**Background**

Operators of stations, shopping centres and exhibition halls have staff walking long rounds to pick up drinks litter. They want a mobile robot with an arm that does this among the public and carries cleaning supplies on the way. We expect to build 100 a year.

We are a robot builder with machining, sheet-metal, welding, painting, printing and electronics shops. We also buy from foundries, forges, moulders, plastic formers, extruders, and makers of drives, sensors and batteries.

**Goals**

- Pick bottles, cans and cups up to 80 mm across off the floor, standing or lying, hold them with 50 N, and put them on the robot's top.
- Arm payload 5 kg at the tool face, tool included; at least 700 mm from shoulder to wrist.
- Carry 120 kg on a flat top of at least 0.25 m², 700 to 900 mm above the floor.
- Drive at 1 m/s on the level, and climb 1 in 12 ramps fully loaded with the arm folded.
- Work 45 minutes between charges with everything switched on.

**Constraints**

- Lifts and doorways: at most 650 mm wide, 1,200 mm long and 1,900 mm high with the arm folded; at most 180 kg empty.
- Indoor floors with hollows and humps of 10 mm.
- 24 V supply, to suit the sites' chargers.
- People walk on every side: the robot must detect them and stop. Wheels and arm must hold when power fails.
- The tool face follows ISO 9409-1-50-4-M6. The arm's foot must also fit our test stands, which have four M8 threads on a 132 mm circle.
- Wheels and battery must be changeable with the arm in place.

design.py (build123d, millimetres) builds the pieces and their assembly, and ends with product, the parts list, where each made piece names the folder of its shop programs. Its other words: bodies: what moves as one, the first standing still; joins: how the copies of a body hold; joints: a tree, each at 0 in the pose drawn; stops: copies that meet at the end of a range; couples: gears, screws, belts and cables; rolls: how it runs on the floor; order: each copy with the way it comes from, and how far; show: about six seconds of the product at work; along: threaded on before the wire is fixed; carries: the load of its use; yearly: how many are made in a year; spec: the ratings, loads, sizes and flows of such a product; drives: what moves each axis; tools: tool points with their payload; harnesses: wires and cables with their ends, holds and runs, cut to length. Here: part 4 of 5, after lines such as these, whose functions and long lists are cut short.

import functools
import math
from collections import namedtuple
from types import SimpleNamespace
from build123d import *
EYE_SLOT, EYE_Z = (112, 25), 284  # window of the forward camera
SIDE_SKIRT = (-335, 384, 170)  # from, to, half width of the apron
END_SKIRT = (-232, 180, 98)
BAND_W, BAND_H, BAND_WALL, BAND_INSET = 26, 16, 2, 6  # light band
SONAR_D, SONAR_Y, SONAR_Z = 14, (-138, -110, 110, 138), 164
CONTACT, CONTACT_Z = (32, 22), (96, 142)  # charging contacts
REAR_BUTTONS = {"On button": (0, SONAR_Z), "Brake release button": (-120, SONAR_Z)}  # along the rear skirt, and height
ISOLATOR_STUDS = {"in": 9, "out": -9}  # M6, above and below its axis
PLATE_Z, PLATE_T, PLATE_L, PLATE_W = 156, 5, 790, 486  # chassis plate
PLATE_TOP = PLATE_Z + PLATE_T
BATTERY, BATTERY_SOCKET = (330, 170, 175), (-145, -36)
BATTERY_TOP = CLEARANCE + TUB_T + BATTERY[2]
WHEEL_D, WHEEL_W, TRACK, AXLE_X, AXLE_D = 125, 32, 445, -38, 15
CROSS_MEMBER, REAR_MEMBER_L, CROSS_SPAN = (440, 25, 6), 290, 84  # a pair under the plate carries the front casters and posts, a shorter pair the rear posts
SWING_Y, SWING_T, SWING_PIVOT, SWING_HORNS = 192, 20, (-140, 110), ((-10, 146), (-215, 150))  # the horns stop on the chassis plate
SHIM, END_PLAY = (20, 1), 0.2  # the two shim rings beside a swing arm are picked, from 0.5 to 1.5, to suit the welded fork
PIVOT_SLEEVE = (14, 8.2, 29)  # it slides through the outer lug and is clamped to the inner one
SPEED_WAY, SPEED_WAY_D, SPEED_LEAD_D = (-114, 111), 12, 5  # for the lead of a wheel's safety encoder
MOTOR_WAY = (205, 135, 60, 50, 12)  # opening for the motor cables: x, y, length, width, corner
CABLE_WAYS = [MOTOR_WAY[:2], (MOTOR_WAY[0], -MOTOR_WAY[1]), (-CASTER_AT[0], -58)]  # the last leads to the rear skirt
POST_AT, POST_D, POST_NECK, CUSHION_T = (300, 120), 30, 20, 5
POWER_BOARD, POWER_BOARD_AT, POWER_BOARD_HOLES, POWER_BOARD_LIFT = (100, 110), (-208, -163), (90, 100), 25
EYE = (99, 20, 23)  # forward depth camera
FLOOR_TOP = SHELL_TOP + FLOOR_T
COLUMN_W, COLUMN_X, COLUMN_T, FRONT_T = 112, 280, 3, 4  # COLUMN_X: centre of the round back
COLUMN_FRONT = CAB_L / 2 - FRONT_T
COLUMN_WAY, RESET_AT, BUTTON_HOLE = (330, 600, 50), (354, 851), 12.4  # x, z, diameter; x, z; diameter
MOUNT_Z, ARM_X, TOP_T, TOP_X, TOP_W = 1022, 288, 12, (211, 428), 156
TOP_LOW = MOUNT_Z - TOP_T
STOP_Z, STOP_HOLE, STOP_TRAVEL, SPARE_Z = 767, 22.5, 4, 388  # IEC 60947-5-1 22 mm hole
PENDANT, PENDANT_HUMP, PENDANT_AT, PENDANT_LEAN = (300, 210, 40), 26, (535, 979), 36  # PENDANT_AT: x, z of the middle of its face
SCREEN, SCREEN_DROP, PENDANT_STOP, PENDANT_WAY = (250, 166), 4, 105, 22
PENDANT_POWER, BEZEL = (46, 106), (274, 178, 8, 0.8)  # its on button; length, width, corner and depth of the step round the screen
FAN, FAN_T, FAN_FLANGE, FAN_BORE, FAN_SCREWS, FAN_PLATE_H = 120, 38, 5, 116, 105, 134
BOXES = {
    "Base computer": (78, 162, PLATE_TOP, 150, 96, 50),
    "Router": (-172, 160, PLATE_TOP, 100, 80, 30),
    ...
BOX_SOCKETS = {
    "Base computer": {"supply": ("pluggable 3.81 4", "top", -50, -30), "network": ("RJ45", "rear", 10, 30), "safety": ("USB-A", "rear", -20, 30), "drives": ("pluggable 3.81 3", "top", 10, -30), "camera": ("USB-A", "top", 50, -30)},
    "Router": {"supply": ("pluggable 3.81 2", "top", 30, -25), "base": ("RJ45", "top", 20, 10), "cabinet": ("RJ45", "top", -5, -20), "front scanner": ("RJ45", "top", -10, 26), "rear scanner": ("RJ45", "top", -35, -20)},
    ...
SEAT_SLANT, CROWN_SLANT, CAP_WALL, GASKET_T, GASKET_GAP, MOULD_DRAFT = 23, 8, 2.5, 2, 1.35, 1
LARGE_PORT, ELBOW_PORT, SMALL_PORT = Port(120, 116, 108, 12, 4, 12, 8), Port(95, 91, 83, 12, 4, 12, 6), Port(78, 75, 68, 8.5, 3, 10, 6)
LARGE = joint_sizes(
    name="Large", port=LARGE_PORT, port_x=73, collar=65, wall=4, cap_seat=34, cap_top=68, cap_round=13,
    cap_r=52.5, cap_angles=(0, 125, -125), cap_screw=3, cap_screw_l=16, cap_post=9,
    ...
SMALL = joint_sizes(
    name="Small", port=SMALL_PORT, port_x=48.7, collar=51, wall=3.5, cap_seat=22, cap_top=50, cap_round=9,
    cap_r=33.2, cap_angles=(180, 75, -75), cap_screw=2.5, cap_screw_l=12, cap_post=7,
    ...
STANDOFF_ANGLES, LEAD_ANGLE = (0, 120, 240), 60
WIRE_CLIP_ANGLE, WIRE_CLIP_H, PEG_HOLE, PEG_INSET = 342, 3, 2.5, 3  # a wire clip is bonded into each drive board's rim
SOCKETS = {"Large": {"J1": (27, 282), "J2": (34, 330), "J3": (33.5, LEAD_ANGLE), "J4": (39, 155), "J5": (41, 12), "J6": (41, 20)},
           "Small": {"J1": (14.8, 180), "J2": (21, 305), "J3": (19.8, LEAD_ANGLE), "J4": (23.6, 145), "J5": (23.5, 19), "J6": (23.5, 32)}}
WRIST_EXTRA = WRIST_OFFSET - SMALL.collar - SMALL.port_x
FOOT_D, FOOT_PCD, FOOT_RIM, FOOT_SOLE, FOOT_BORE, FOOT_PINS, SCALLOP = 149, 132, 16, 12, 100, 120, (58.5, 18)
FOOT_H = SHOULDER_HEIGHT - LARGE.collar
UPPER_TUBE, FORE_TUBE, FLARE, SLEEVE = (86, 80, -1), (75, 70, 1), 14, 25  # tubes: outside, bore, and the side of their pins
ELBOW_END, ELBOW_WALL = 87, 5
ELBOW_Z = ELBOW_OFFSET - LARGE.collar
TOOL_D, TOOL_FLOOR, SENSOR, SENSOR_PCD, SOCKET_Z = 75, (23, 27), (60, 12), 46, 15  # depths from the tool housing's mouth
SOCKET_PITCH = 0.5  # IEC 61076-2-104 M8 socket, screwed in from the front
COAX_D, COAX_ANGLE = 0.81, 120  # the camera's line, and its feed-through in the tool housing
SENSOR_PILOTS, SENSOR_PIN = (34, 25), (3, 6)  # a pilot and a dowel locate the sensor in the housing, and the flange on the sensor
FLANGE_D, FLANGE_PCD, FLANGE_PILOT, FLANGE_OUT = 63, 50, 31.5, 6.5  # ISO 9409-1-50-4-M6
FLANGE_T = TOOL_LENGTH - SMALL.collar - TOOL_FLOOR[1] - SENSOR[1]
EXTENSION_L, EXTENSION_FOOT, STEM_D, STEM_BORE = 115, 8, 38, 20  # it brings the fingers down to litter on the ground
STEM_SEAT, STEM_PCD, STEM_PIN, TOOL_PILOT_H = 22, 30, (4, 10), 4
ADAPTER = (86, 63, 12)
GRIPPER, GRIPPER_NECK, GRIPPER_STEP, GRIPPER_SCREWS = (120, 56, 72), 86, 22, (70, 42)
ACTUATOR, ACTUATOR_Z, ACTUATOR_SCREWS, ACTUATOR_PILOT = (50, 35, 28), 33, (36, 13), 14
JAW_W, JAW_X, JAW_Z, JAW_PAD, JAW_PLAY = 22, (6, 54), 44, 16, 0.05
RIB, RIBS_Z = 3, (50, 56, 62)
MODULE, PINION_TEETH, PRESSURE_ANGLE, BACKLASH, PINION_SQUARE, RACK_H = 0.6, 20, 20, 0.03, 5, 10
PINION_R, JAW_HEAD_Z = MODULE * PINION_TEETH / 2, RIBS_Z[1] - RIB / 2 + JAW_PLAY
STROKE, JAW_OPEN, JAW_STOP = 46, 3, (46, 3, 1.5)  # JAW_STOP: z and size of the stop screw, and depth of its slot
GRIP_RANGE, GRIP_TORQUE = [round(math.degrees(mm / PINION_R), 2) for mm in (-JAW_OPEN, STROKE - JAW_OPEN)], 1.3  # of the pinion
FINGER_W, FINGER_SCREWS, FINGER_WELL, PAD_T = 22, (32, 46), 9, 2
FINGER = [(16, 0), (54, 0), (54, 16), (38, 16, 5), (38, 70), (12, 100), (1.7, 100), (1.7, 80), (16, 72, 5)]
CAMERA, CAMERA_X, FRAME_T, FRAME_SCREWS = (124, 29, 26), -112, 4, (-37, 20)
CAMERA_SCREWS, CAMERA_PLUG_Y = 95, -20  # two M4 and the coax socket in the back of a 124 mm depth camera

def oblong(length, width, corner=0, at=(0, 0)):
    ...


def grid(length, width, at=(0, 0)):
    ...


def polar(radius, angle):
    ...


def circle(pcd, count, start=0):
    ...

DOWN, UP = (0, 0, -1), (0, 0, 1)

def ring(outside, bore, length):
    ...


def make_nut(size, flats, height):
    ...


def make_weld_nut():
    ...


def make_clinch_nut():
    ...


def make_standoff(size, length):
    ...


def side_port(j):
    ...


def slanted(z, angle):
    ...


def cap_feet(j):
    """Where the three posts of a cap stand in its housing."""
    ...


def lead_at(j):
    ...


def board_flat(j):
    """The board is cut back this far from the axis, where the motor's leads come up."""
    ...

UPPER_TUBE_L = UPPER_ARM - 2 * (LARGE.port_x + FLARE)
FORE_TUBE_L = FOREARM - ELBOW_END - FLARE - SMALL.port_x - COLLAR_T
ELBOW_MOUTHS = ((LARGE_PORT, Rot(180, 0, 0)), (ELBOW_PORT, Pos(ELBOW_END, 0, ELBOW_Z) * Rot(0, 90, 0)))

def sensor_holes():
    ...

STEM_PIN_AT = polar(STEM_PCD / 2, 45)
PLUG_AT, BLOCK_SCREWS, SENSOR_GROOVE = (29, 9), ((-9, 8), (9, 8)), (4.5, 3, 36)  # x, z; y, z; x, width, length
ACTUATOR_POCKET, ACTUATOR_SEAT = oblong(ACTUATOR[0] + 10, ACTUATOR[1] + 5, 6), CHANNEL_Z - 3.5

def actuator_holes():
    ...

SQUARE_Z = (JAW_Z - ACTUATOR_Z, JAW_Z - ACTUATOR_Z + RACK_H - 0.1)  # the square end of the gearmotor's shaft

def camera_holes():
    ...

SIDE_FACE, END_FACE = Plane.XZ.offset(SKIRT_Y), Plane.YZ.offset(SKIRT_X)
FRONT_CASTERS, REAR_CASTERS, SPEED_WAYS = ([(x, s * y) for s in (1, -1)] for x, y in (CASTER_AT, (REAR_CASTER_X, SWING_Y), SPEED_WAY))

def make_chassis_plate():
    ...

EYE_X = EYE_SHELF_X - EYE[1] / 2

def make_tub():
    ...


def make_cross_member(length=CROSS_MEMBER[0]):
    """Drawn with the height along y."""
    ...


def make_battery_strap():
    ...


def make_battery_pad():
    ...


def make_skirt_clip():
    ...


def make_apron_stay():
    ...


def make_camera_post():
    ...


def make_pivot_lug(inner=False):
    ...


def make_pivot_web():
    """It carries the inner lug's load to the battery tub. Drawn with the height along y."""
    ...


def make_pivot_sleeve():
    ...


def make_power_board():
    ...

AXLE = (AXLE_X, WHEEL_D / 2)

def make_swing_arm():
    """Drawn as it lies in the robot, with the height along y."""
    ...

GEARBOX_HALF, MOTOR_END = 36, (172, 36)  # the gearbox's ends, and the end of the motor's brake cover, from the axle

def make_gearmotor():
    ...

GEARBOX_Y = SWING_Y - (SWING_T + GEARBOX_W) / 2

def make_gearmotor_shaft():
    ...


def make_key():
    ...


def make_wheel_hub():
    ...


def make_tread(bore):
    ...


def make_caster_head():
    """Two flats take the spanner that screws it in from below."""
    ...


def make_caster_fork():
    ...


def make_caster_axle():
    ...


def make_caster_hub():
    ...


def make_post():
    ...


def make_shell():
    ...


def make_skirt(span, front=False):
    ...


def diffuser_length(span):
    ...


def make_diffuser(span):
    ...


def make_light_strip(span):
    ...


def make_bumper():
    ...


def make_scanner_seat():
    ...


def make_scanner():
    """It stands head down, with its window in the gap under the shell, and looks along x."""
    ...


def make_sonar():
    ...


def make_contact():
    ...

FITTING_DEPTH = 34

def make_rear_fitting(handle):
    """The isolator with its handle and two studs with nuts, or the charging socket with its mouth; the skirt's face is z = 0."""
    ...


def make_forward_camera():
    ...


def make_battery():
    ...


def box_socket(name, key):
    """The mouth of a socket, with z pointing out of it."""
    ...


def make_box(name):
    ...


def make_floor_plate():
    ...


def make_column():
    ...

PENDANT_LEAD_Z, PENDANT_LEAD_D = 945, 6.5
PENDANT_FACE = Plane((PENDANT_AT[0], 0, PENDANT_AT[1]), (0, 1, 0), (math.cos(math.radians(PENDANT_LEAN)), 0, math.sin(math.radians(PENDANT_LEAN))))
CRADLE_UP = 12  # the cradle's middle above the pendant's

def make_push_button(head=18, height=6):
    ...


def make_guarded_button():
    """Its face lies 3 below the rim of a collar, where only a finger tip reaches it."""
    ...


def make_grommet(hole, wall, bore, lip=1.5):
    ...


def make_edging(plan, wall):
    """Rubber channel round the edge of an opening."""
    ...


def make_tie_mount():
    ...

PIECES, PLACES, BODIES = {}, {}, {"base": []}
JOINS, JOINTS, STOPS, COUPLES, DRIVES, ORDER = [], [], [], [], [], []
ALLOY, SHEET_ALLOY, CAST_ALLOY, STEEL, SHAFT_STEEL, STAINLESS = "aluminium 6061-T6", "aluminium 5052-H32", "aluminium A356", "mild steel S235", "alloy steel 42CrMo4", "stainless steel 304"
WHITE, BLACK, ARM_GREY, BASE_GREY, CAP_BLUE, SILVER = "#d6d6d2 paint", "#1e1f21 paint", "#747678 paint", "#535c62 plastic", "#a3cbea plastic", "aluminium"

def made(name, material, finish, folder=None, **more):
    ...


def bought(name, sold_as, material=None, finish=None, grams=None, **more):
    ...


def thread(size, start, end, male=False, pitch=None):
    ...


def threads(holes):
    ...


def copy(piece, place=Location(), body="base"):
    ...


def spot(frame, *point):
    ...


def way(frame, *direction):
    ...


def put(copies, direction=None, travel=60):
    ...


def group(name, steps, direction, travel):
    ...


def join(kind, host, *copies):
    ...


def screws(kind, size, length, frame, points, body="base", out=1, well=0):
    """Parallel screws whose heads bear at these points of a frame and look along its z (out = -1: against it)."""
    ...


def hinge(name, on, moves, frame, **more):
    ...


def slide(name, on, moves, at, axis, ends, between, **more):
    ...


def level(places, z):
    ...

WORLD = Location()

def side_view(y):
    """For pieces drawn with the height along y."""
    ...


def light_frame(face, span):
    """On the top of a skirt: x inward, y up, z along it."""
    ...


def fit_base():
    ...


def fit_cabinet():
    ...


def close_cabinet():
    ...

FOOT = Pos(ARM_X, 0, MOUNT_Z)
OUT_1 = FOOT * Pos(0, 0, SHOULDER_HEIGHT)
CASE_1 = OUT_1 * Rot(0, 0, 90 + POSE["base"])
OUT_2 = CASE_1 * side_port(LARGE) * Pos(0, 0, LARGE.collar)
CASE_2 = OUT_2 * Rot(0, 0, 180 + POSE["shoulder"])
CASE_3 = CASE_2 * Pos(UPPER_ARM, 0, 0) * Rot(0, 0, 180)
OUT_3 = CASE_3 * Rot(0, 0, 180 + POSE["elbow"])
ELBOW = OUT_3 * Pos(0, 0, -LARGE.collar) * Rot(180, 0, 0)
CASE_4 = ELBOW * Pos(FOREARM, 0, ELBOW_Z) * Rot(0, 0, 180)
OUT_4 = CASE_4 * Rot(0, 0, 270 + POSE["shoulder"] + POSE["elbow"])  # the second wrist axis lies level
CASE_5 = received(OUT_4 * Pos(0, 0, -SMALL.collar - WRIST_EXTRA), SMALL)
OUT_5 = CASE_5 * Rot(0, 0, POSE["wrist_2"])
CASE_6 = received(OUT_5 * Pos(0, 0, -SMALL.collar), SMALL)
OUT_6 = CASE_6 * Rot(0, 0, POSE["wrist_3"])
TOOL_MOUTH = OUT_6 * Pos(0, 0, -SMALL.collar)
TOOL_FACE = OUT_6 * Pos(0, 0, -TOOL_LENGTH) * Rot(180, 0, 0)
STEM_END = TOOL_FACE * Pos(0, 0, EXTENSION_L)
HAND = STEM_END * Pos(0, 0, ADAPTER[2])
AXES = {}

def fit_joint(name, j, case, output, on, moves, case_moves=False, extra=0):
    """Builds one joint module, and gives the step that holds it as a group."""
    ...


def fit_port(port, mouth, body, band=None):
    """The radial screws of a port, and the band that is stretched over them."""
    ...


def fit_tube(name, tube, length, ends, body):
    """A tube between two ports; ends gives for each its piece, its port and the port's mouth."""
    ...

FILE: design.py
def fit_arm():
    def mount(step, direction, port, mouth, body, host):
        ORDER.extend([step, put("@" + step["group"], direction, 30)])
        join("press", host, fit_port(port, mouth, body))

    foot = copy(made("Arm foot", ALLOY, SILVER), FOOT)
    ORDER.extend([put(foot, UP, 30), screws("Cap", 8, 22, FOOT, level(circle(FOOT_PCD, 4, 45), FOOT_SOLE))])
    mouths = {k: case * side_port(LARGE if k < 4 else SMALL) for k, case in enumerate((CASE_1, CASE_2, CASE_3, CASE_4, CASE_5, CASE_6), 1)}
    mount(fit_joint("base", LARGE, CASE_1, OUT_1, "base", "shoulder link", True), UP, LARGE_PORT, FOOT * Pos(0, 0, FOOT_H), "base", foot)
    mount(fit_joint("shoulder", LARGE, CASE_2, OUT_2, "shoulder link", "upper arm", True), way(mouths[1], *UP), LARGE_PORT, mouths[1], "shoulder link", "Large housing-1")
    fit_tube("Upper arm tube", UPPER_TUBE, UPPER_TUBE_L, [("Upper arm end", LARGE_PORT, mouths[k]) for k in (2, 3)], "upper arm")
    join("press", "Large housing-2", fit_port(LARGE_PORT, mouths[2], "upper arm"))
    mount(fit_joint("elbow", LARGE, CASE_3, OUT_3, "upper arm", "forearm"), way(mouths[2], *UP), LARGE_PORT, mouths[3], "upper arm", "Large housing-3")
    elbow, bend = copy(made("Elbow", CAST_ALLOY, ARM_GREY), ELBOW, "forearm"), ELBOW * ELBOW_MOUTHS[1][1]
    ORDER.append(put(elbow, way(ELBOW, *UP), 30))
    join("press", elbow, fit_port(LARGE_PORT, ELBOW * ELBOW_MOUTHS[0][1], "forearm", "Elbow band"))
    fit_tube("Forearm tube", FORE_TUBE, FORE_TUBE_L, [("Forearm upper end", ELBOW_PORT, bend), ("Forearm lower end", SMALL_PORT, mouths[4])], "forearm")
    join("press", elbow, fit_port(ELBOW_PORT, bend, "forearm"))
    mount(fit_joint("wrist 1", SMALL, CASE_4, OUT_4, "forearm", "wrist 1 link", extra=WRIST_EXTRA), way(bend, *UP), SMALL_PORT, mouths[4], "forearm", "Small housing-1")
    mount(fit_joint("wrist 2", SMALL, CASE_5, OUT_5, "wrist 1 link", "wrist 2 link"), way(mouths[5], *DOWN), SMALL_PORT, mouths[5], "wrist 1 link", "Small housing-2")
    mount(fit_joint("wrist 3", SMALL, CASE_6, OUT_6, "wrist 2 link", "tool"), way(mouths[6], *DOWN), SMALL_PORT, mouths[6], "wrist 2 link", "Small housing-3")
    out = way(TOOL_FACE, *UP)
    housing = copy(made("Tool housing", ALLOY, SILVER), TOOL_MOUTH, "tool")
    socket = copy(bought("Tool socket", "M8 panel socket, 8 pins, with leads", "brass", "nickel", 5, threads=[thread(8, (0, 0, 0), (0, 0, -5), True, SOCKET_PITCH)]), TOOL_MOUTH * Pos(-TOOL_D / 2, 0, -SOCKET_Z) * Rot(0, -90, 0), "tool")
    sensor = copy(bought("Force sensor", "six-axis force sensor 60 x 12 with tool interface, 48 V in, 24 V out", "aluminium", "grey steel", 95, threads=threads(sensor_holes())), TOOL_FACE * Pos(0, 0, -FLANGE_T - SENSOR[1]), "tool")
    outlet = TOOL_MOUTH * Rot(0, 0, COAX_ANGLE) * Pos(TOOL_D / 2, 0, -SOCKET_Z) * Rot(0, 90, 0)
    coax = copy(bought("Camera socket", "sealed coaxial feed-through, SMA to U.FL", "brass", "nickel", 5, threads=PIECES["Tool socket"]["threads"]), outlet, "tool")
    pins = [copy(bought("Dowel 3x6", "ISO2338 3x6"), TOOL_FACE * Pos(s * SENSOR_PCD / 2, 0, -FLANGE_T - z - SENSOR_PIN[1] / 2), "tool") for s, z in ((1, SENSOR[1]), (-1, 0))]
    join("glue", housing, socket, coax)  # thread sealant
    flange = copy(made("Tool flange", ALLOY, SILVER), TOOL_FACE, "tool")
    JOINS.extend([pin, host, "press"] for pin, host in zip(pins, (housing, flange)))
    mount({"group": "tool end", "steps": [put(housing), put(socket, way(TOOL_MOUTH, -1, 0, 0), 15), put(coax, way(outlet, *UP), 15),
                                          put(pins[0], out, 25), put(sensor, out, 25),
                                          screws("Button", 4, 10, TOOL_MOUTH, level(circle(SENSOR_PCD, 4, 45), -TOOL_FLOOR[0]), "tool"),
                                          *group("tool flange", [put(flange), put(pins[1], way(TOOL_FACE, *DOWN), 10)], out, 20), screws("Cap", 4, 10, TOOL_FACE, level(circle(SENSOR_PCD, 4, 22.5), -5), "tool")]},
          out, SMALL_PORT, TOOL_MOUTH, "tool", housing)
    for axis in AXES.values():
        j, up = axis.j, way(axis.case, *UP)
        gasket = copy(made(f"{j.name} cap gasket", "foam", "black rubber"), axis.case * slanted(j.cap_seat, SEAT_SLANT).location, axis.fixed)
        join("glue", axis.housing, gasket)
        ORDER.extend([put(gasket, up), put(copy(made(f"{j.name} cap", "ASA", CAP_BLUE), axis.case, axis.fixed), up, 70),
                      screws("Cap", j.cap_screw, j.cap_screw_l, axis.case, [(x, y, z + j.cap_post) for x, y, z in cap_feet(j)], axis.fixed, well=j.cap_top)])


def fit_extension():
    out, back = way(HAND, *UP), way(HAND, *DOWN)
    stem, dowel = copy(made("Tool extension", ALLOY, SILVER), TOOL_FACE, "tool"), copy(bought("Dowel 6x12", "ISO2338 6x12"), TOOL_FACE * Pos(FLANGE_PCD / 2, 0, -6), "tool")
    adapter, pin = copy(made("Tool adapter", ALLOY, SILVER), STEM_END, "tool"), copy(bought("Dowel 4x10", "ISO2338 4x10"), STEM_END * Pos(*STEM_PIN_AT, -STEM_PIN[1] / 2), "tool")
    join("press", stem, dowel, pin)
    sold = "depth camera 124 x 29 x 26, GMSL2 with power over coax, 24 V 3 W"
    camera = [copy(bought("Depth camera", sold, "aluminium", SILVER, 105, threads=threads(camera_holes())), STEM_END * Pos(CAMERA_X, 0, 0), "tool"),
              copy(bought("Depth camera glass", sold, "glass", "black plastic", 10), STEM_END * Pos(CAMERA_X, 0, 0), "tool")]
    carrier = [put(adapter), put(copy(made("Camera frame", SHEET_ALLOY, ARM_GREY), STEM_END * Pos(0, 0, -FRAME_T), "tool"), back),
               screws("Button", 4, 10, STEM_END, [(FRAME_SCREWS[0], s * FRAME_SCREWS[1] / 2, -FRAME_T) for s in (-1, 1)], "tool", -1),
               put(camera, out), screws("Cap", 4, 8, STEM_END, [(CAMERA_X, s * CAMERA_SCREWS / 2, -FRAME_T) for s in (-1, 1)], "tool", -1)]
    ORDER.extend([*group("extension", [put(stem), put(dowel, back, 15), put(pin, out, 15)], out, 30), screws("Cap", 6, 16, TOOL_FACE, level(circle(FLANGE_PCD, 4, 45), EXTENSION_FOOT), "tool", well=EXTENSION_L),
                  *group("adapter", carrier, out, 30), screws("Cap", 4, 16, STEM_END, level(circle(STEM_PCD, 4), ADAPTER[2] - 5), "tool", well=5)])

def fit_gripper():
    """It comes in from the side with its fingers on, since their tips stand close over the deck."""
    out, back = way(HAND, *UP), way(HAND, *DOWN)
    body = copy(made("Gripper body", "aluminium 7075-T6", "#94866c anodised"), HAND, "tool")
    sold, turning = f"DC servo motor 24 V 10 W with self-locking worm gear and encoder, {GRIP_TORQUE} N m at 30 rpm", HAND * Rot(0, 0, GRIP_RANGE[0])
    motor = copy(bought("Gripper actuator", sold, "steel", "black paint", 170, threads=threads(actuator_holes())), HAND * Pos(0, 0, ACTUATOR_Z), "tool")
    shaft = copy(bought("Actuator shaft", sold, "steel", "bright steel", 14, threads=[thread(3, (0, 0, SQUARE_Z[1]), (0, 0, SQUARE_Z[1] - 9))]), turning * Pos(0, 0, ACTUATOR_Z), "pinion")
    pinion = copy(made("Pinion", SHAFT_STEEL, "blackened steel"), turning * Pos(0, 0, JAW_Z), "pinion")
    washer = copy(bought("Pinion washer", "large washer ISO 7093 M3", "steel", "zinc steel", 0.3), HAND * Pos(0, 0, JAW_Z + RACK_H), "pinion")
    steps = [put(body), put([motor, shaft], back, 60), screws("Cap", 3, 12, HAND, level(grid(*ACTUATOR_SCREWS), ACTUATOR_SEAT), "tool", well=35)]
    fingers, travel = [], (-JAW_OPEN, STROKE - JAW_OPEN)
    for side, name, block in ((1, "right jaw", ("Jaw sensor", "inductive jaw sensor 24 V in its holder")), (-1, "left jaw", ("Gripper driver", "servo driver 24 V 1 A with serial bus and inductive jaw sensor, potted"))):
        half = HAND * Rot(0, 0, 90 - 90 * side)
        frame = half * Pos(JAW_OPEN, 0, 0)
        jaw = copy(made("Jaw", SHAFT_STEEL, "grey steel"), frame, name)
        stop = screws("Set", JAW_STOP[1], 16, half * Pos(0, JAW_W / 2 - JAW_STOP[2] + 0.15, JAW_STOP[0]) * Rot(-90, 0, 0), [(0, 0, 16)], "tool")
        root = frame * Pos(0, 0, GRIPPER[2] + 2)
        finger = copy(made("Finger", ALLOY, SILVER), root, name)
        grip = copy(made("Finger pad", "rubber NBR", "black rubber"), root * Pos(FINGER[6][0], 0, (FINGER[6][1] + FINGER[7][1]) / 2) * Rot(0, -90, 0), name)
        end = half * Plane.YZ.offset(GRIPPER_NECK / 2).location
        plug = copy(bought("Port plug", "blanking plug 11 mm", "steel", "chrome", 1.5), HAND * Pos(side * PLUG_AT[0], GRIPPER[1] / 2, PLUG_AT[1]) * Rot(-90, 0, 0), "tool")
        join("glue", body, *stop["put"])  # thread locker
        JOINS.extend([[grip, finger, "glue"], [plug, body, "glue"]])
        steps += [put(jaw, way(half, 1, 0, 0), 120), stop, put(plug, way(HAND, 0, 1, 0), 10),
                  put(copy(bought(*block, "PA6", "black plastic", 18), end, "tool"), way(end, *UP), 30), screws("Cap", 3, 20, end, level(BLOCK_SCREWS, 14.5), "tool")]
        fingers += [*group(f"{name} finger", [put(finger), put(grip, way(half, -1, 0, 0), 5)], out, 30), screws("Cap", 5, 16, root, [(x, 0, 8) for x in FINGER_SCREWS], name, well=90)]
        slide(name, "tool", name, spot(frame, sum(JAW_X) / 2, 0, RIBS_Z[1]), way(half, 1, 0, 0), travel, (jaw, *stop["put"]))
        COUPLES.append({"follows": name, "drive": "grip", "ratio": math.radians(PINION_R), "between": [jaw, pinion]})
    hinge("grip", "tool", "pinion", HAND * Pos(0, 0, ACTUATOR_Z) * Rot(180, 0, 0), range=GRIP_RANGE)
    DRIVES.append({"joint": "grip", "by": [motor, shaft], "rated": GRIP_TORQUE, "peak": 1.8, "speed": 180, "brake": True})  # the brake is the self-locking worm
    steps += [put(pinion, out, 40), put(washer, out, 30), end_screw := screws("Button", 3, 8, HAND, [(0, 0, JAW_Z + RACK_H + 0.8)], "pinion", well=20)]
    join("glue", shaft, *end_screw["put"])  # thread locker
    steps += [put(copy(made("Gripper cover", STAINLESS, "#1560b0 paint"), HAND * Pos(0, 0, GRIPPER[2]), "tool"), out, 20), screws("Button", 3, 6, HAND, [(0, s * 22, GRIPPER[2] + 1.5) for s in (-1, 1)], "tool")]
    ORDER.extend([{"group": "gripper", "steps": steps + fingers}, {"put": ["@gripper"], "path": [way(HAND, 0, 0, 3), way(HAND, 0, 400, 0)]}])
    for side in (1, -1):
        bolts = screws("Cap", 5, 40, HAND, [(x, y, 30) for x, y in grid(*GRIPPER_SCREWS) if side * y > 0], "tool", well=45)
        ORDER.append({"put": bolts["put"], "path": [way(HAND, 0, 0, bolts["travel"]), way(HAND, 0, side * 100, 0)]})


# Tie mounts, by the piece and the face that they stick on: place, direction, and diameter of the bundle
TIE_MOUNTS = {
    "Chassis plate-1": (Pos(0, 0, PLATE_TOP), {"front": (255, 20, 0, 11), "left sonars": (352, 122, 0, 5), "right sonars": (352, -122, 0, 5), "motor": (195, 0, 90, 7), "charge": (300, -60, 0, 7), "lights": (-352, -70, 90, 5), "rear scan": (-362, -15, 90, 5), "router": (-177, -20, 90, 3),
                                               "on rear": (-332, 75, 60, 4), "on middle": (-235, 102, 0, 4)}),
    "Battery-1": (Pos(0, 0, BATTERY_TOP), {"trunk front": (130, 20, 0, 11), "trunk rear": (-100, 20, 0, 11), "charge front": (130, -60, 0, 7), "computer": (-55, 62, 30, 4), "drive bus": (75, -20, 90, 4), "charge rear": (-90, -60, 0, 7),
                                           "torque off": (-62, -36, -20, 5), "release": (-42, -8, -40, 3)}),
    "Base computer-1": (Pos(0, 0, PLATE_TOP + BOXES["Base computer"][5]), {"scan front": (138, 195, 0, 5), "scan rear": (18, 195, 0, 5)}),
    "Floor plate-1": (Pos(0, 0, FLOOR_TOP), {"fan lead": (-305, -165, 0, 3.5)}),
    "Column-1": (Pos(0, COLUMN_T - COLUMN_W / 2, 0) * Rot(-90, 0, 0), {"coax": (ARM_X + 12, -STOP_Z, 90, COAX_D)}),
    "Control box-1": (side_view(BOXES["Control box"][1] - BOXES["Control box"][4] / 2), {"safety": (-245, 395, 90, 6), "network": (-210, 395, 90, 6), "vision low": (-165, 420, 90, 6), "vision high": (-60, 570, 0, 6)}),
}
HOLDS = {}
fit_base()
fit_cabinet()
fit_arm()
fit_extension()
close_cabinet()
fit_gripper()


# ================================================================ wiring
# Rails: battery 24 V, switched by the on button, 50 A fuse -> SB50 plug -> isolator -> power board, on 16 mm2: 42 A with every load on, 60 A for seconds.
#   F1 20 A, 17 A -> contactor -> motor controller -> wheel motors, their encoders and brakes.
#   F2 30 A, 12 A (27 A for seconds) -> converter -> control box -> arm bus, 48 V 4 A (12 A for seconds; the box slows the arm above a lasting 5 A).
#   F3 15 A, 8.4 A -> vision computer. F4 15 A <- charging contacts or socket, 10 A; diodes keep both dead away from the charger.
#   F5 4 A, 3 A -> base computer, router, safety controller (scanners, sonars, contactor coil), fan. F6 2 A, 1 A -> light strips and horn, which the base computer works.
#   The battery's standby outlet, 2 A -> brake release button -> motor controller, which lifts the wheel brakes and bars the motors, only as long as the button is held.
# Each drive board makes 12 V and 3.3 V from the bus, drives its motor and brake, and reads the optical motor disc and the magnetic output ring.
# The wrist camera has a micro coax of its own through the hollow joints, which carries its supply and its GMSL2 link to the vision computer.
#   Like the bus it is plugged at every drive board, and a loose coil at the shoulder and at each wrist joint shares the joint's twist.
# Each scanner sends its scans to the router; the safety controller takes its two stop outputs and chooses its field (travel, slow, docking)
#   by the speed and direction that it reads from each wheel's safety encoder. Overspeed drops the torque off inputs.
# The safety link has two channels for each of: stop buttons; GUARD, which stops the arm when a scanner trips; SLOW, which keeps the arm in its reduced mode
#   while a short field is chosen; STOWED, the arm's safe home output, without which the wheels get no torque.
# Both loops of either stop button end at the control box's safety board. It has the drives brake, then opens its 48 V output; by the safety link
#   the safety controller drops both torque off inputs and the contactor, whose mirror contact it checks before a restart. Every brake then falls in.
# Nothing is above 48 V, so no piece needs an earth. The fuses lie under the hatch in the cabinet's floor.
HARNESSES, ENDS = [], {}
# Free lengths from hold to hold, in the order of each harness's runs
CUT = {
    "Battery lead": [415, 315], "Isolator lead": [265], "Socket lead": [450], "On button lead": [120, 110, 165, 105, 290, 220], "Contactor feed": [190],
    "Drive feed": [155], "Contactor coil": [320], "Torque off lead": [205, 190], "Safety feed": [240], "Router feed": [215, 200], "Left motor lead": [240, 250],
    "Left speed lead": [97, 310], "Right motor lead": [350], "Right speed lead": [97, 300], "Charge lead": [180, 230, 195, 235, 205],
    "Front loom": [160, 165, 290, 240, 155, 195, 75, 70, 155, 70, 75, 250, 280], "Left light tail": [115], "Right light tail": [50],
    "Rear light loom": [275, 220, 295, 330], "Right light lead": [110], "Computer feed": [390, 130, 330], "Rear scanner lead": [235], "Front scan data": [245, 125, 250],
    "Rear scan data": [320, 240], "Base network": [190], "Safety data": [325], "Drive bus": [190, 160], "Forward camera lead": [325], "Converter feed": [330, 325],
    "Arm supply": [130], "Vision feed": [235, 210, 155], "Fan lead": [255, 245], "Safety link": [215, 185], "Cabinet network": [365, 190], "Vision network": [140],
    "Button loom": [300, 120, 215], "Pendant lead": [685, 135, 55, 115, 125], "Base motor lead": [60], "Base brake lead": [31], "Shoulder motor lead": [60],
    "Shoulder brake lead": [31], "Elbow motor lead": [60], "Elbow brake lead": [31], "Wrist 1 motor lead": [41], "Wrist 1 brake lead": [28], "Wrist 2 motor lead": [41],
    "Wrist 2 brake lead": [28], "Wrist 3 motor lead": [41], "Wrist 3 brake lead": [28], "Arm lead": [685, 265], "Shoulder bus": [42, 210], "Upper arm bus": [42, 400, 42],
    "Forearm bus": [585, 33], "Wrist 2 bus": [180, 33], "Wrist 3 bus": [155, 33], "Tool bus": [140], "Camera line": [385, 545, 22], "Shoulder coax": [37, 430, 22],
    "Upper arm coax": [37, 400, 37], "Forearm coax": [22, 700, 33], "Wrist 2 coax": [16, 415, 33], "Wrist 3 coax": [16, 400, 33], "Tool coax": [16, 420],
    "Camera lead": [120, 130], "Tool socket leads": [40], "Tool lead": [140, 130], "Jaw sensor lead": [116], "Actuator lead": [86],
}


def harness(name, after, runs, wires=(), cables=()):
    lengths, stops = iter(CUT.get(name, ())), [s for run in runs for s in (run["via"] if isinstance(run, dict) else run) if isinstance(s, str)]

    def measured(via):
        return [*(x for s in via[:-1] for x in ([s, next(lengths, 0)] if isinstance(s, str) else [list(s)])), via[-1]]

    HARNESSES.append({"name": name, "after": after, "ends": {k: ENDS[k] for k in stops if k in ENDS}, "holds": {k: HOLDS[k] for k in stops if k in HOLDS},
                      "runs": [{**run, "via": measured(run["via"])} if isinstance(run, dict) else measured(run) for run in runs], "wires": list(wires), "cables": list(cables)})


def end(key, on, by, frame, at, out, row=None, **more):
    ENDS[key] = {"on": on, "by": by, "at": spot(frame, *at), "out": way(frame, *out), **({"row": way(frame, *row)} if row else {}), **more}
    return key


def socket(board, ref, **more):
    ENDS[f"{board} {ref}"] = {"board": board, "ref": ref, **more}
    return f"{board} {ref}"


def unit(name, key):
    return end(f"{name} {key}", f"{name}-1", BOX_SOCKETS[name][key][0], Pos(BOXES[name][:3]) * box_socket(name, key).location, (0, 0, 0), UP, (1, 0, 0), keyed="label")


def pair(net, a, b, size, amps):
    return [[net, f"{a}.2", f"{b}.2", f"{size} red", amps], ["GND", f"{a}.1", f"{b}.1", f"{size} black", amps]]


def cable(kind, d, a, b, nets="", amps=0.1, first_pin=1):
    colours = "brown blue white black grey pink green yellow red violet orange turquoise".split()
    cores = [[net, str(first_pin + k), str(1 + k), colours[k], amps] for k, net in enumerate(nets.split())]
    return {"kind": kind, "d": d, "from": a, "to": b, **({"cores": cores} if cores else {"amps": amps})}


def feed(name, after, via, net, size, amps):
    harness(name, after, [via], pair(net, via[0], via[-1], size, amps))


def link(name, after, via, kind, d, nets="", amps=0.1):
    harness(name, after, [via], cables=[cable(kind, d, via[0], via[-1], nets, amps)])


def power(ref):
    return socket("Power board-1", ref, keyed="label")


def stud(ref, out):
    """A ring lug on a screw terminal of the power board."""
    return socket("Power board-1", ref, by="ring M5", out=list(out))


def light_wires(a, b, amps):
    return [*pair("LIGHT", a, b, "AWG24", amps), ["COLOUR", f"{a}.3", f"{b}.3", "AWG24 green", 0.01]]


def light_end(strip, face, span, far):
    z = diffuser_length(span) - 4 if far else 4
    return end(strip, strip, "lead", light_frame(face, span), (BAND_W / 2, 1.2, z), UP if far else DOWN, (1, 0, 0))


def scanner_end(number, data=False):
    return end(f"scanner {number}" + " data" * data, f"Laser scanner-{number}", "lead", PLACES["Laser scanner"][number - 1], (-56, 0, 120 if data else 100), (-1, 0, 0))


def wire_base():
    after, scanner = HOLDS["release"]["tie"], "+24V GND OSSD1 OSSD2 FIELD_A1 FIELD_A2 FIELD_B1 FIELD_B2"
    pack = end("battery", "Battery-1", "SB50", WORLD, (*BATTERY_SOCKET, BATTERY_TOP), UP, (0, 1, 0))
    live, switched = (end(f"isolator {key}", "Battery isolator-1", "ring M6", PLACES["Battery isolator"][0], (0, y, -FITTING_DEPTH), (1, 0, 0), DOWN) for key, y in ISOLATOR_STUDS.items())
    (x, y), plus, minus = CABLE_WAYS[2], stud("J1", (-0.6, 0.8, 0)), stud("J14", (-1, 0, 0))
    harness("Battery lead", after, [[pack, (-215, -42, 305), (x - 4, y + 2, PLATE_Z), (x - 45, y - 6, 105), live], [pack, (-210, -75, 305), (-290, -160, 240), minus]],
            [["BATTERY", f"{pack}.2", f"{live}.1", "16 mm2 silicone red", 42], ["GND", f"{pack}.1", f"{minus}.1", "16 mm2 silicone black", 42]])
    harness("Isolator lead", after, [[plus, (-278, -100, 200), (x + 14, y - 12, PLATE_Z), (x - 40, y - 12, 87), switched]], [["+24V", f"{plus}.1", f"{switched}.1", "16 mm2 silicone red", 42]])
    inlet = end("charging socket", "Charging socket-1", "lead", PLACES["Charging socket"][0], (0, 0, -FITTING_DEPTH), DOWN, (1, 0, 0), pitch=5)
    feed("Socket lead", after, [power("J16"), (-228, -140, 262), (x - 16, y + 8, 200), (x - 18, y + 14, PLATE_Z), (x - 25, 10, 105), inlet], "CHARGE", "AWG14 silicone", 10)
    button, release = (end(name.lower(), f"{name}-1", "lead", PLACES[name][0], (0, 2, -20), DOWN, (1, 0, 0)) for name in REAR_BUTTONS)
    wake, brakes = end("battery switch", "Battery-1", "JST XH 4", WORLD, (15 - BATTERY[0] / 2, 65, BATTERY_TOP), UP, (0, 1, 0)), unit("Motor controller", "release")
    harness("On button lead", after, [[button, "on rear", "on middle", (-185, 85, 250), wake], [release, "on rear"], ["on middle", (-150, 100, 215), (-95, 45, 265), "release", (35, -95, 270), brakes]],
            [*([net, f"{button}.{k}", f"{wake}.{k}", "AWG24 white", 0.01] for k, net in enumerate(("ON", "ON_BACK"), 1)), ["STANDBY", f"{wake}.3", f"{release}.1", "AWG24 red", 0.6],
             ["RELEASE", f"{release}.2", f"{brakes}.2", "AWG24 orange", 0.6], ["GND", f"{wake}.4", f"{brakes}.1", "AWG24 black", 0.6]])
    feed("Contactor feed", after, [power("J2"), (-140, -138, 280), unit("Contactor", "in")], "DRIVES", "AWG12 silicone", 17)
    feed("Drive feed", after, [unit("Contactor", "out"), (-20, -160, 265), unit("Motor controller", "supply")], "DRIVES_ON", "AWG12 silicone", 17)
    link("Contactor coil", after, [unit("Safety controller", "contactor"), (-150, -95, 320), unit("Contactor", "coil")], "4x0.25 cable", 4.5, "GND COIL MIRROR MIRROR_BACK", 0.2)
    link("Torque off lead", after, [unit("Safety controller", "drives"), (-160, -5, 275), "torque off", (10, -85, 265), unit("Motor controller", "torque off")], "4x0.25 cable", 4.5, "STO1 STO1_BACK STO2 STO2_BACK")
    feed("Safety feed", after, [power("J8"), (-210, -100, 265), unit("Safety controller", "supply")], "LOGIC", "AWG22", 1)
    feed("Router feed", after, [power("J7"), (-172, -130, 228), "router", (-170, 95, 225), unit("Router", "supply")], "LOGIC", "AWG22", 0.25)
    for number, (side, name, via) in enumerate(((1, "left", [(150, -100, 250), "motor", (215, 110, 172)]), (-1, "right", [(160, -160, 265), (215, -140, 190)])), 1):
        motor, drive = end(f"{name} motor", f"Gearmotor-{number}", "lead", WORLD, (AXLE[0] + MOTOR_END[0], side * GEARBOX_Y, AXLE[1] + MOTOR_END[1]), (1, 0, 0)), unit("Motor controller", name)
        lead = cable("10x0.14 hybrid motor cable", 7, drive, motor, "U V W BRAKE+ BRAKE- +5V GND ENC_A ENC_B ENC_Z", 0.3)
        for core in lead["cores"][:3]:
            core[3:] = f"{core[3]} 1 mm2", 7
        harness(f"{name.title()} motor lead", after, [[drive, *via, motor]], cables=[lead])
        x, y = SPEED_WAYS[number - 1]
        encoder, monitor = end(f"{name} speed", f"Gearmotor-{number}", "lead", WORLD, (AXLE[0] - GEARBOX_HALF, y, AXLE[1] + 24), (-1, 0, 0)), unit("Safety controller", f"{name} wheel")
        ENDS[monitor].update(fitted_in_place=True)
        HOLDS[f"{name} speed way"] = {"by": f"Speed lead grommet-{number}", "at": [x, y, PLATE_Z + PLATE_T / 2], "along": list(UP)}
        link(f"{name.title()} speed lead", after, [encoder, f"{name} speed way", (-185, 20 + side * 65, 292), monitor], "6x0.14 screened cable", SPEED_LEAD_D, "+24V GND SIN+ SIN- COS+ COS-", 0.05)
    pads = [end(f"contact {k}", f"Charging contact-{k}", "lead", END_FACE.location, (0, z, -12), DOWN) for k, z in enumerate(CONTACT_Z, 1)]
    harness("Charge lead", after, [[power("J5"), (-155, -110, 250), "charge rear", "charge front", "charge"], *(["charge", (390, y, 170), (405, y, 150), (385, y / 2, z), pad_] for pad_, y, z in zip(pads, (-44, -37), CONTACT_Z))],
            [[net, f"{power('J5')}.{k}", f"{pad_}.1", f"AWG14 silicone {colour}", 10] for k, (net, pad_, colour) in enumerate(zip(("GND", "CHARGE"), pads, ("black", "red")), 1)])
    sonars = [end(f"sonar {k}", f"Ultrasonic sensor-{k}", "lead", END_FACE.location, (y, SONAR_Z + 3, -14), DOWN) for k, y in enumerate(SONAR_Y, 1)]
    inputs, front_scanner, computer = unit("Safety controller", "sonars"), unit("Safety controller", "front scanner"), unit("Base computer", "supply")
    front_light = light_end("Short light strip-1", END_FACE.location, END_SKIRT, True)
    harness("Front loom", after,
            [[inputs, "trunk rear"], [front_scanner, "trunk rear"], [power("J11"), (-175, -60, 240), "trunk rear"], {"via": ["trunk rear", "trunk front", "front"], "cover": "ties"},
             ["front", "right sonars", sonars[0]], ["right sonars", sonars[1]], ["front", "left sonars", sonars[2]], ["left sonars", sonars[3]],
             ["front", (335, 100, 230), scanner_end(1)], ["front", (370, 100, 190), (395, 185, 186), front_light]],
            light_wires(power("J11"), front_light, 0.2),
            [cable("8x0.14 cable", 5.2, front_scanner, scanner_end(1), scanner, 0.25), *(cable("3x0.14 cable", 3, inputs, sonar, f"+24V GND ECHO{k + 1}", 0.05, 3 * k + 1) for k, sonar in enumerate(sonars))])
    about = Rot(0, 0, 180)
    rear_light, left_light = light_end("Short light strip-2", about * END_FACE.location, END_SKIRT, False), light_end("Long light strip-2", about * SIDE_FACE.location, SIDE_SKIRT, True)
    right_light = light_end("Long light strip-1", SIDE_FACE.location, SIDE_SKIRT, False)
    # Each side skirt's strip has a plug pair, so that the skirt comes off for a wheel change.
    for name, loom, strip_end, at, out in (("Left", "Rear light loom", left_light, (-366, 150, 184), (0, 1, 0)), ("Right", "Right light lead", right_light, (-290, -230, 184), (-1, 0, 0))):
        for key, other, s in ((f"{name} light plug", f"{loom}.{name} light socket", 1), (f"{name} light socket", f"{name} light tail.{name} light plug", -1)):
            ENDS[key] = {"by": "JST SM 3", "at": list(at), "out": [s * v for v in out], "row": list(UP), "mates": other}
        harness(f"{name} light tail", after, [[f"{name} light plug", strip_end]], light_wires(f"{name} light plug", strip_end, 0.3))
    harness("Rear light loom", after, [[power("J12"), (-270, -185, 225), "lights", "Left light socket"], [power("J13"), (-270, -195, 230), "lights"], ["lights", (-385, 190, 186), rear_light]],
            [*light_wires(power("J12"), "Left light socket", 0.3), *light_wires(power("J13"), rear_light, 0.2)])
    harness("Right light lead", after, [[power("J10"), (-230, -220, 220), "Right light socket"]], light_wires(power("J10"), "Right light socket", 0.3))
    harness("Computer feed", after, [[power("J6"), (-170, -90, 300), (-130, 10, 270), "computer", computer], [power("J17"), (-155, -90, 280), (-125, 10, 270), "computer"]],
            [*pair("LOGIC", power("J6"), computer, "AWG22", 1.4), *([net, f"{power('J17')}.{k}", f"{computer}.{k + 2}", "AWG24 green", 0.01] for k, net in enumerate(("COLOUR", "HORN"), 1))])
    link("Rear scanner lead", after, [unit("Safety controller", "rear scanner"), (-320, -70, 280), (-332, -130, 268), scanner_end(2)], "8x0.14 cable", 5.2, scanner, 0.25)
    link("Front scan data", after, [unit("Router", "front scanner"), (-110, 192, 265), "scan rear", "scan front", (290, 170, 270), scanner_end(1, True)], "Cat6", 5)
    link("Rear scan data", after, [unit("Router", "rear scanner"), (-255, 95, 280), (-345, 45, 215), "rear scan", (-350, -110, 240), scanner_end(2, True)], "Cat6", 5)
    link("Base network", after, [unit("Base computer", "network"), (-108, 170, 255), unit("Router", "base")], "Cat6", 5)
    link("Safety data", after, [unit("Base computer", "safety"), (-220, 90, 285), unit("Safety controller", "computer")], "USB cable", 4)
    link("Drive bus", after, [unit("Base computer", "drives"), (82, 70, 265), "drive bus", (70, -95, 255), unit("Motor controller", "bus")], "3x0.14 screened cable", 4, "CAN_H CAN_L GND")
    link("Forward camera lead", after, [unit("Base computer", "camera"), (200, 90, 290), end("eye", "Forward camera-1", "USB-C", WORLD, (EYE_X - EYE[1] / 2, 30, EYE_Z), (-1, 0, 0), (0, 1, 0))], "USB cable", 4, amps=0.4)


def wire_cabinet():
    after, (x, z, _) = HOLDS["vision high"]["tie"], COLUMN_WAY
    plus, minus, converter = stud("J3", (0, 1, 0)), stud("J15", (0, 1, 0)), unit("Converter", "in")  # both lugs lie over the board's edge
    harness("Converter feed", after, [[plus, (-204, -80, 230), (-195, -125, 380), converter], [minus, (-186, -80, 230), (-182, -135, 380), converter]],
            [["ARM", f"{plus}.1", f"{converter}.2", "6 mm2 silicone red", 12], ["GND", f"{minus}.1", f"{converter}.1", "6 mm2 silicone black", 12]])
    feed("Arm supply", after, [unit("Converter", "out"), unit("Control box", "supply")], "+48V", "AWG14 silicone", 6)
    feed("Vision feed", after, [power("J4"), (-170, -105, 350), "vision low", "vision high", unit("Vision computer", "supply")], "VISION", "AWG14 silicone", 8.4)
    feed("Fan lead", after, [power("J9"), (-225, -170, 350), "fan lead", (-350, -120, 450), end("fan", "Fan-1", "lead", PLACES["Fan"][0], (-FAN / 2, -40, FAN_T - FAN_FLANGE / 2), (-1, 0, 0), (0, 1, 0))], "LOGIC", "AWG22", 0.3)
    link("Safety link", after, [unit("Safety controller", "arm"), (-255, -50, 315), "safety", (-242, -130, 485), unit("Control box", "safety")], "12x0.14 cable", 5.8,
         "STOP1 STOP1_BACK STOP2 STOP2_BACK GUARD1 GUARD2 SLOW1 SLOW2 STOWED1 STOWED2 RESET GND", 0.05)
    link("Cabinet network", after, [unit("Router", "cabinet"), (-195, 40, 310), (-212, -92, 335), "network", (-202, -140, 490), unit("Control box", "network")], "Cat6", 5)
    link("Vision network", after, [unit("Control box", "vision"), unit("Vision computer", "network")], "Cat6", 5)
    face, buttons = PENDANT_FACE.location, unit("Control box", "buttons")
    stop = end("stop", "Pedestal stop switch-1", "lead", PLACES["Pedestal stop switch"][0], (0, 0, -36), DOWN, (1, 0, 0))
    reset = end("reset", "Reset button-1", "lead", PLACES["Reset button"][0], (0, 0, -20), DOWN, (1, 0, 0))
    HOLDS["buttons"] = {"by": "tape", "on": "Column-1", "at": [x - 25, COLUMN_T + 3 - COLUMN_W / 2, z + 90], "along": list(UP)}
    harness("Button loom", "@service panel", [{"via": [buttons, (270, -115, z + 35), (x - 10, -COLUMN_W / 2, z + 10), "buttons"], "cover": "ties"}, ["buttons", stop], ["buttons", (x - 25, -20, RESET_AT[1] - 30), reset]],
            [[net, f"{buttons}.{k + 1}", f"{(stop, reset)[k // 4]}.{k % 4 + 1}", "AWG24 yellow" if k < 4 else "AWG24 white", 0.02] for k, net in enumerate("STOP1 STOP1_BACK STOP2 STOP2_BACK RESET RESET_BACK".split())])
    HOLDS["pendant"] = {"by": "Pendant lead grommet-1", "at": [COLUMN_FRONT + FRONT_T / 2, 0, PENDANT_LEAD_Z], "along": [1, 0, 0]}
    # The jacket ends inside the pendant, and the four stop wires go straight to the button.
    ENDS["jacket"] = {"by": "strip", "at": spot(face, 0, CRADLE_UP, 6 - PENDANT[2]), "along": way(face, *UP)}
    inside = {end("screen", "Touch screen-1", "JST GH 6", face, (0, -30, -15), DOWN, (1, 0, 0)): "+12V GND TX+ TX- RX+ RX-",
              end("pendant stop", "Pendant stop switch-1", "solder", face, (0, PENDANT_STOP, -18), DOWN, (1, 0, 0), pitch=3): "STOP1 STOP1_BACK STOP2 STOP2_BACK",
              end("pendant power", "Pendant power button-1", "solder", face, (*PENDANT_POWER, -20), DOWN, (1, 0, 0), pitch=3): "START START_BACK"}
    plug = unit("Control box", "pendant")
    ENDS[plug].update(after="@pendant")
    HOLDS["pendant"].update(after="@pendant")
    lead = cable("12x0.14 screened cable", PENDANT_LEAD_D, plug, "jacket", " ".join(inside.values()), 0.02)
    for core in lead["cores"][:2]:
        core[4] = 0.8
    pins = [f"{key}.{k + 1}" for key, nets in inside.items() for k in range(len(nets.split()))]
    harness("Pendant lead", f"Push button nut-{len(PLACES['Push button nut'])}",
            [[plug, (260, -165, z + 12), (x + 8, -COLUMN_W / 2, z + 2), (x - 5, 25, z + 120), (x - 10, 10, PENDANT_LEAD_Z - 60), "pendant", "jacket"], *(["jacket", key] for key in inside)],
            [[net, f"jacket.{k}", pin, f"0.14 mm2 {colour}", amps] for (net, _, k, colour, amps), pin in zip(lead["cores"], pins)], [lead])


def tube_way(axis):
    """From the board's socket over the cable tube's mouth, and down through the tube."""
    j, (r, angle) = axis.j, SOCKETS[axis.j.name]["J1"]
    return [socket(axis.board, "J1", fitted_in_place=True), spot(axis.case, *polar(r / 2, angle), j.cap_top - 8), spot(axis.case, 0, 0, j.tube_top), spot(axis.case, 0, 0, -j.collar - j.out_web)]


def port_way(axis):
    """From the board's socket down beside the motor can, and out of the side port."""
    j, (r, angle) = axis.j, SOCKETS[axis.j.name]["J2"]
    return [socket(axis.board, "J2"), spot(axis.case, *polar((r + j.board_d / 2 + j.pin) / 2, (angle + WIRE_CLIP_ANGLE) / 2), j.cap_top - 9), f"{axis.name} bus", spot(axis.case, j.port_x - 6, 0, 0)]


def coax_socket(axis, ref, toward):
    """Its plug is turned so far from the outward radius."""
    angle = SOCKETS[axis.j.name][ref][1] + toward
    return socket(axis.board, ref, by="U.FL", exit=way(axis.case, *polar(1, angle), 0), row=way(axis.case, *polar(1, angle + 90), 0), keyed="label")


def coax_tube_way(axis):
    """From the board's socket up through the clip's shelf, and down through the cable tube."""
    j = axis.j
    tube = [spot(axis.case, 0, 0, z) for z in (j.tube_top + 2, 0, -j.collar / 2, -j.collar - j.out_web - 3)]
    return [coax_socket(axis, "J5", -90), f"{axis.name} tube coax", spot(axis.case, j.board_d / 4, -2, j.cap_top - 6), *tube]


def coax_port_way(axis, coil=0):
    """From the board's socket down through the clip, and out of the side port; on the way it is coiled so many degrees round the port's axis."""
    j = axis.j
    turns = [spot(axis.case, j.gear_body / 2 + 6 + 2 * a / coil, *polar(j.d / 4, 120 + a)) for a in range(60, coil + 1, 60)]
    return [coax_socket(axis, "J6", 0), spot(axis.case, *polar(j.board_d / 2 + 2.5, WIRE_CLIP_ANGLE + 15), j.board_z + 11), f"{axis.name} port coax", *(turns or [spot(axis.case, j.port_x - 6, 0, 0)])]


def bus(name, after, via, size, amps, runs=None):
    sizes = [f"{size} PTFE flex red", f"{size} PTFE flex black", *(f"AWG28 PTFE flex {colour}" for colour in ("blue", "yellow"))]
    harness(name, after, runs or [via], [[net, f"{via[0]}.{k}", f"{via[-1]}.{k}", wire, amps if k < 3 else 0.05] for k, (net, wire) in enumerate(zip(("+48V", "GND", "A", "B"), sizes), 1)])

def wire_arm():
    for name, axis in AXES.items():
        j, case, (r, angle) = axis.j, axis.case, SOCKETS[axis.j.name]["J4"]
        motor, plug = end(f"{name} motor", axis.winding, "lead", case, (*lead_at(j), j.can_inside - 1.5), UP, (*polar(1, LEAD_ANGLE - 90), 0), pitch=j.pin / 2), socket(axis.board, "J3", fitted_in_place=True)
        size, amps = ("AWG18", 7.5) if j is LARGE else ("AWG24", 1.2)
        harness(f"{name.title()} motor lead", axis.board, [[motor, spot(case, *polar(board_flat(j) + j.pin - 1, LEAD_ANGLE), j.board_z + 1), plug]],
                [[phase, f"{motor}.{k}", f"{plug}.{k}", f"{size} PTFE {colour}", amps] for k, (phase, colour) in enumerate(zip("UVW", ("brown", "black", "grey")), 1)])
        start, length, width, height = j.solenoid
        coil, plug = end(f"{name} coil", axis.coil, "lead", case, (2.5 - start - length, width / 2, j.coil_z + height - 3), (0, 1, 0), (1, 0, 0), pitch=1), socket(axis.board, "J4")
        harness(f"{name.title()} brake lead", axis.board, [[coil, spot(case, *polar(j.board_d / 2 + 2, angle), j.board_z + 1), plug]],
                [[net, f"{coil}.{k}", f"{plug}.{k}", f"AWG28 PTFE {colour}", 0.17] for k, (net, colour) in enumerate((("+12V", "red"), ("BRAKE", "blue")), 1)])
    base, shoulder, elbow, wrist_1, wrist_2, wrist_3 = AXES.values()
    x, z, _ = COLUMN_WAY
    HOLDS["pedestal"] = {"by": "Arm lead grommet-1", "at": [ARM_X, 0, MOUNT_Z - TOP_T / 2], "along": list(UP)}
    below, above = [unit("Control box", "arm"), (260, -125, z - 20), (x - 5, -COLUMN_W / 2, z - 10), (ARM_X - 15, 0, z + 100), "pedestal"], ["pedestal", *tube_way(base)[::-1]]
    bus("Arm lead", "@base joint", below + above, "AWG20", 4, [{"via": below, "cover": "braid"}, above])
    bus("Shoulder bus", "@shoulder joint", [*port_way(base)[:-1], *tube_way(shoulder)[::-1]], "AWG20", 3.5)
    along = [*port_way(shoulder), *port_way(elbow)[::-1]]
    bus("Upper arm bus", "@elbow joint", along, "AWG20", 2.5, [{"via": along, "cover": "ties"}])
    bus("Forearm bus", "@wrist 1 joint", [*tube_way(elbow), spot(ELBOW, ELBOW_END, 0, ELBOW_Z), *port_way(wrist_1)[::-1]], "AWG24", 1.5)
    bus("Wrist 2 bus", "@wrist 2 joint", [*tube_way(wrist_1), *port_way(wrist_2)[::-1]], "AWG24", 1.2)
    bus("Wrist 3 bus", "@wrist 3 joint", [*tube_way(wrist_2), *port_way(wrist_3)[-2::-1]], "AWG24", 0.8)
    bus("Tool bus", "@tool end", [*tube_way(wrist_3), end("force sensor", "Force sensor-1", "lead", TOOL_MOUTH, (0, 0, -TOOL_FLOOR[1]), UP, (0, 1, 0), pitch=1.2)], "AWG24", 0.3)
    through = PLACES["Camera socket"][0]
    coil = [spot(TOOL_MOUTH, *polar(20 + a / 60, COAX_ANGLE + a - 170), 4 - SOCKET_Z - a / 120) for a in range(0, 481, 60)]  # slack for the last joint
    outlet = end("feed-through", "Camera socket-1", "U.FL", through, (0, 0, -5), DOWN, exit=way(through, 0, -1, 0))
    column = [unit("Vision computer", "camera"), (300, -140, z - 12), (x + 8, -COLUMN_W / 2, z - 12), "coax", (ARM_X, 0, TOP_LOW - 20), (ARM_X, 0, MOUNT_Z + 10)]
    for name, after, via in (("Camera line", "@base joint", [*column, *coax_tube_way(base)[::-1]]),
                             ("Shoulder coax", "@shoulder joint", [*coax_port_way(base, 360), *coax_tube_way(shoulder)[::-1]]),
                             ("Upper arm coax", "@elbow joint", [*coax_port_way(shoulder), *coax_port_way(elbow)[::-1]]),
                             ("Forearm coax", "@wrist 1 joint", [*coax_tube_way(elbow), spot(ELBOW, ELBOW_END, 0, ELBOW_Z), *coax_port_way(wrist_1)[::-1]]),
                             ("Wrist 2 coax", "@wrist 2 joint", [*coax_tube_way(wrist_1), *coax_port_way(wrist_2, 600)[::-1]]),
                             ("Wrist 3 coax", "@wrist 3 joint", [*coax_tube_way(wrist_2), *coax_port_way(wrist_3, 660)[::-1]]),
                             ("Tool coax", "@wrist 3 joint", [*coax_tube_way(wrist_3), *coil, outlet])):
        link(name, after, via, "micro coax, torsion grade", COAX_D, amps=0.13)
    for key, angle, d in (("camera tie", 215, 2.5), ("tool tie", 245, 3)):
        HOLDS[key] = {"tie": "Tool extension-1", "at": spot(TOOL_FACE, *polar(STEM_D / 2 + d / 2 + 0.2, angle), EXTENSION_L / (3 if d < 3 else 2)), "along": way(TOOL_FACE, *UP)}
    link("Camera lead", "@adapter", [end("camera outlet", "Camera socket-1", "SMA", through, (0, 0, 7), UP), spot(TOOL_FACE, -42, -62, -5), "camera tie", spot(TOOL_FACE, -65, -25, 65),
                                     end("camera", "Depth camera-1", "SMA", STEM_END, (CAMERA_X, CAMERA_PLUG_Y, 0), DOWN)], "coax", 2.5, amps=0.13)
    nets = "+24V GND A B".split()
    inner, outlet = end("tool socket", "Tool socket-1", "lead", PLACES["Tool socket"][0], (0, 0, -5), DOWN, (0, 1, 0), pitch=0.8), end("tool outlet", "Force sensor-1", "JST SH 4", TOOL_MOUTH, (-11, 0, -TOOL_FLOOR[1]), UP, (0, 1, 0))
    harness("Tool socket leads", "Force sensor-1", [[inner, outlet]], [[net, f"{inner}.{k}", f"{outlet}.{k}", "AWG30 PTFE white", 0.5] for k, net in enumerate(nets, 1)])
    plug = end("tool plug", "Tool socket-1", "M8 8", PLACES["Tool socket"][0], (0, 0, 7), UP, exit=way(TOOL_FACE, 0, -1, 0))
    link("Tool lead", "@gripper", [plug, spot(TOOL_FACE, -35, -42, 0), "tool tie", spot(STEM_END, -35, -48, 0), end("gripper", "Gripper driver-1", "lead", HAND, (-GRIPPER_NECK / 2 - 9, -15, 14), (0, -1, 0))], "4x0.08 cable", 3, " ".join(nets), 0.5)
    side = GRIPPER_NECK / 2
    for name, on, start, out, z, y, signals in (("Jaw sensor lead", "Jaw sensor-1", (side, 0, 12), (-1, 0, 0), 11.8, 2, "+24V GND JAW"), ("Actuator lead", "Gripper actuator-1", (12, -8, ACTUATOR_Z - ACTUATOR[2]), DOWN, 15.4, -3, "M+ M- +5V GND ENC_A ENC_B")):
        a, b = end(on, on, "lead", HAND, start, out, (0, 1, 0), pitch=0.8), end(f"{name} plug", "Gripper driver-1", f"JST SH {len(signals.split())}", HAND, (-side, 0, z), (1, 0, 0), (0, 1, 0))
        harness(name, "Jaw sensor-1", [[a, *(spot(HAND, x, y, 2.5) for x in (ACTUATOR[0] / 2, -ACTUATOR[0] / 2) if x < start[0]), b]], [[net, f"{a}.{k}", f"{b}.{k}", "AWG30 PTFE white", 0.3] for k, net in enumerate(signals.split(), 1)])


wire_base()
wire_cabinet()
wire_arm()


def copies(name, piece):
    return [place * piece for place in PLACES[name]]


if __name__ == "__main__":
    assembly = Compound(children=[
        *copies("Chassis plate", make_chassis_plate()),  # Chassis plate
        *copies("Battery tub", make_tub()),  # Battery tub
        *copies("Cross member", make_cross_member()),  # Cross member
        *copies("Rear cross member", make_cross_member(REAR_MEMBER_L)),  # Rear cross member
        *copies("Pivot web", make_pivot_web()),  # Pivot web
        *copies("Outer lug", make_pivot_lug()),  # Outer lug
        *copies("Inner lug", make_pivot_lug(True)),  # Inner lug
        *copies("Motor way edging", make_edging(oblong(*MOTOR_WAY[2:]), PLATE_T)),  # Motor way edging
        *copies("Speed lead grommet", make_grommet(SPEED_WAY_D, PLATE_T, SPEED_LEAD_D, 0.7)),  # Speed lead grommet
        *copies("Scanner seat", make_scanner_seat()),  # Scanner seat
        *copies("Laser scanner", make_scanner()),  # Laser scanner
        *copies("Load post", make_post()),  # Load post
        *copies("Caster head", make_caster_head()),  # Caster head
        *copies("Caster fork", make_caster_fork()),  # Caster fork
        *copies("Caster axle", make_caster_axle()),  # Caster axle
        *copies("Caster hub", make_caster_hub()),  # Caster hub
        *copies("Caster rim", ring(110, 88, WHEEL_W)),  # Caster rim
        *copies("Caster tread", make_tread(110)),  # Caster tread
        *copies("Weld nut M12", make_weld_nut()),  # Weld nut M12
        *copies("Swing arm", make_swing_arm()),  # Swing arm
        *copies("Pivot bush", ring(16.03, 14.05, SWING_T)),  # Pivot bush
        *copies("Pivot sleeve", make_pivot_sleeve()),  # Pivot sleeve
        *copies("Gearmotor", make_gearmotor()),  # Gearmotor
        *copies("Gearmotor shaft", make_gearmotor_shaft()),  # Gearmotor shaft
        *copies("Wheel key", make_key()),  # Wheel key
        *copies("Drive wheel hub", make_wheel_hub()),  # Drive wheel hub
        *copies("Drive wheel tread", make_tread(100)),  # Drive wheel tread
        *copies("Hub washer", ring(18, 6.4, 1.6)),  # Hub washer
        *copies("Pivot shim", ring(SHIM[0], PIVOT_SLEEVE[0] + 0.1, SHIM[1])),  # Pivot shim
        *copies("Battery", make_battery()),  # Battery
        *copies("Battery strap", make_battery_strap()),  # Battery strap
        *copies("Battery pad", make_battery_pad()),  # Battery pad
        *copies("Standoff M3x25", make_standoff(3, POWER_BOARD_LIFT)),  # Standoff M3x25
        *copies("Power board", make_power_board()),  # Power board
        *copies("Base computer", make_box("Base computer")),  # Base computer
        *copies("Router", make_box("Router")),  # Router
        *copies("Safety controller", make_box("Safety controller")),  # Safety controller
        *copies("Contactor", make_box("Contactor")),  # Contactor
        *copies("Motor controller", make_box("Motor controller")),  # Motor controller
        *copies("Forward camera", make_forward_camera()),  # Forward camera
        *copies("Camera post", make_camera_post()),  # Camera post
        *copies("Corner bumper", make_bumper()),  # Corner bumper
        *copies("Side skirt", make_skirt(SIDE_SKIRT)),  # Side skirt
        *copies("Skirt clip", make_skirt_clip()),  # Skirt clip
        *copies("Clinch nut M4", make_clinch_nut()),  # Clinch nut M4
        *copies("Apron stay", make_apron_stay()),  # Apron stay
        *copies("Long light strip", make_light_strip(SIDE_SKIRT)),  # Long light strip
        *copies("Long diffuser", make_diffuser(SIDE_SKIRT)),  # Long diffuser
        *copies("Front skirt", make_skirt(END_SKIRT, True)),  # Front skirt
        *copies("Short light strip", make_light_strip(END_SKIRT)),  # Short light strip
        *copies("Short diffuser", make_diffuser(END_SKIRT)),  # Short diffuser
        *copies("Ultrasonic sensor", make_sonar()),  # Ultrasonic sensor
        *copies("Charging contact", make_contact()),  # Charging contact
        *copies("Rear skirt", make_skirt(END_SKIRT)),  # Rear skirt
        *copies("On button", make_push_button()),  # On button
        *copies("Brake release button", make_guarded_button()),  # Brake release button
        *copies("Battery isolator", make_rear_fitting(True)),  # Battery isolator
        *copies("Charging socket", make_rear_fitting(False)),  # Charging socket
        *copies("Panel nut", ring(28, 22, 5)),  # Panel nut
        *copies("Push button nut", make_nut(12, 14, 3)),  # Push button nut
        *copies("Tie mount", make_tie_mount()),  # Tie mount
        *copies("Shell cushion", ring(POST_D, POST_NECK, CUSHION_T)),  # Shell cushion
        *copies("Upper shell", make_shell()),  # Upper shell
        *copies("Floor plate", make_floor_plate()),  # Floor plate
        *copies("Column", make_column()),  # Column
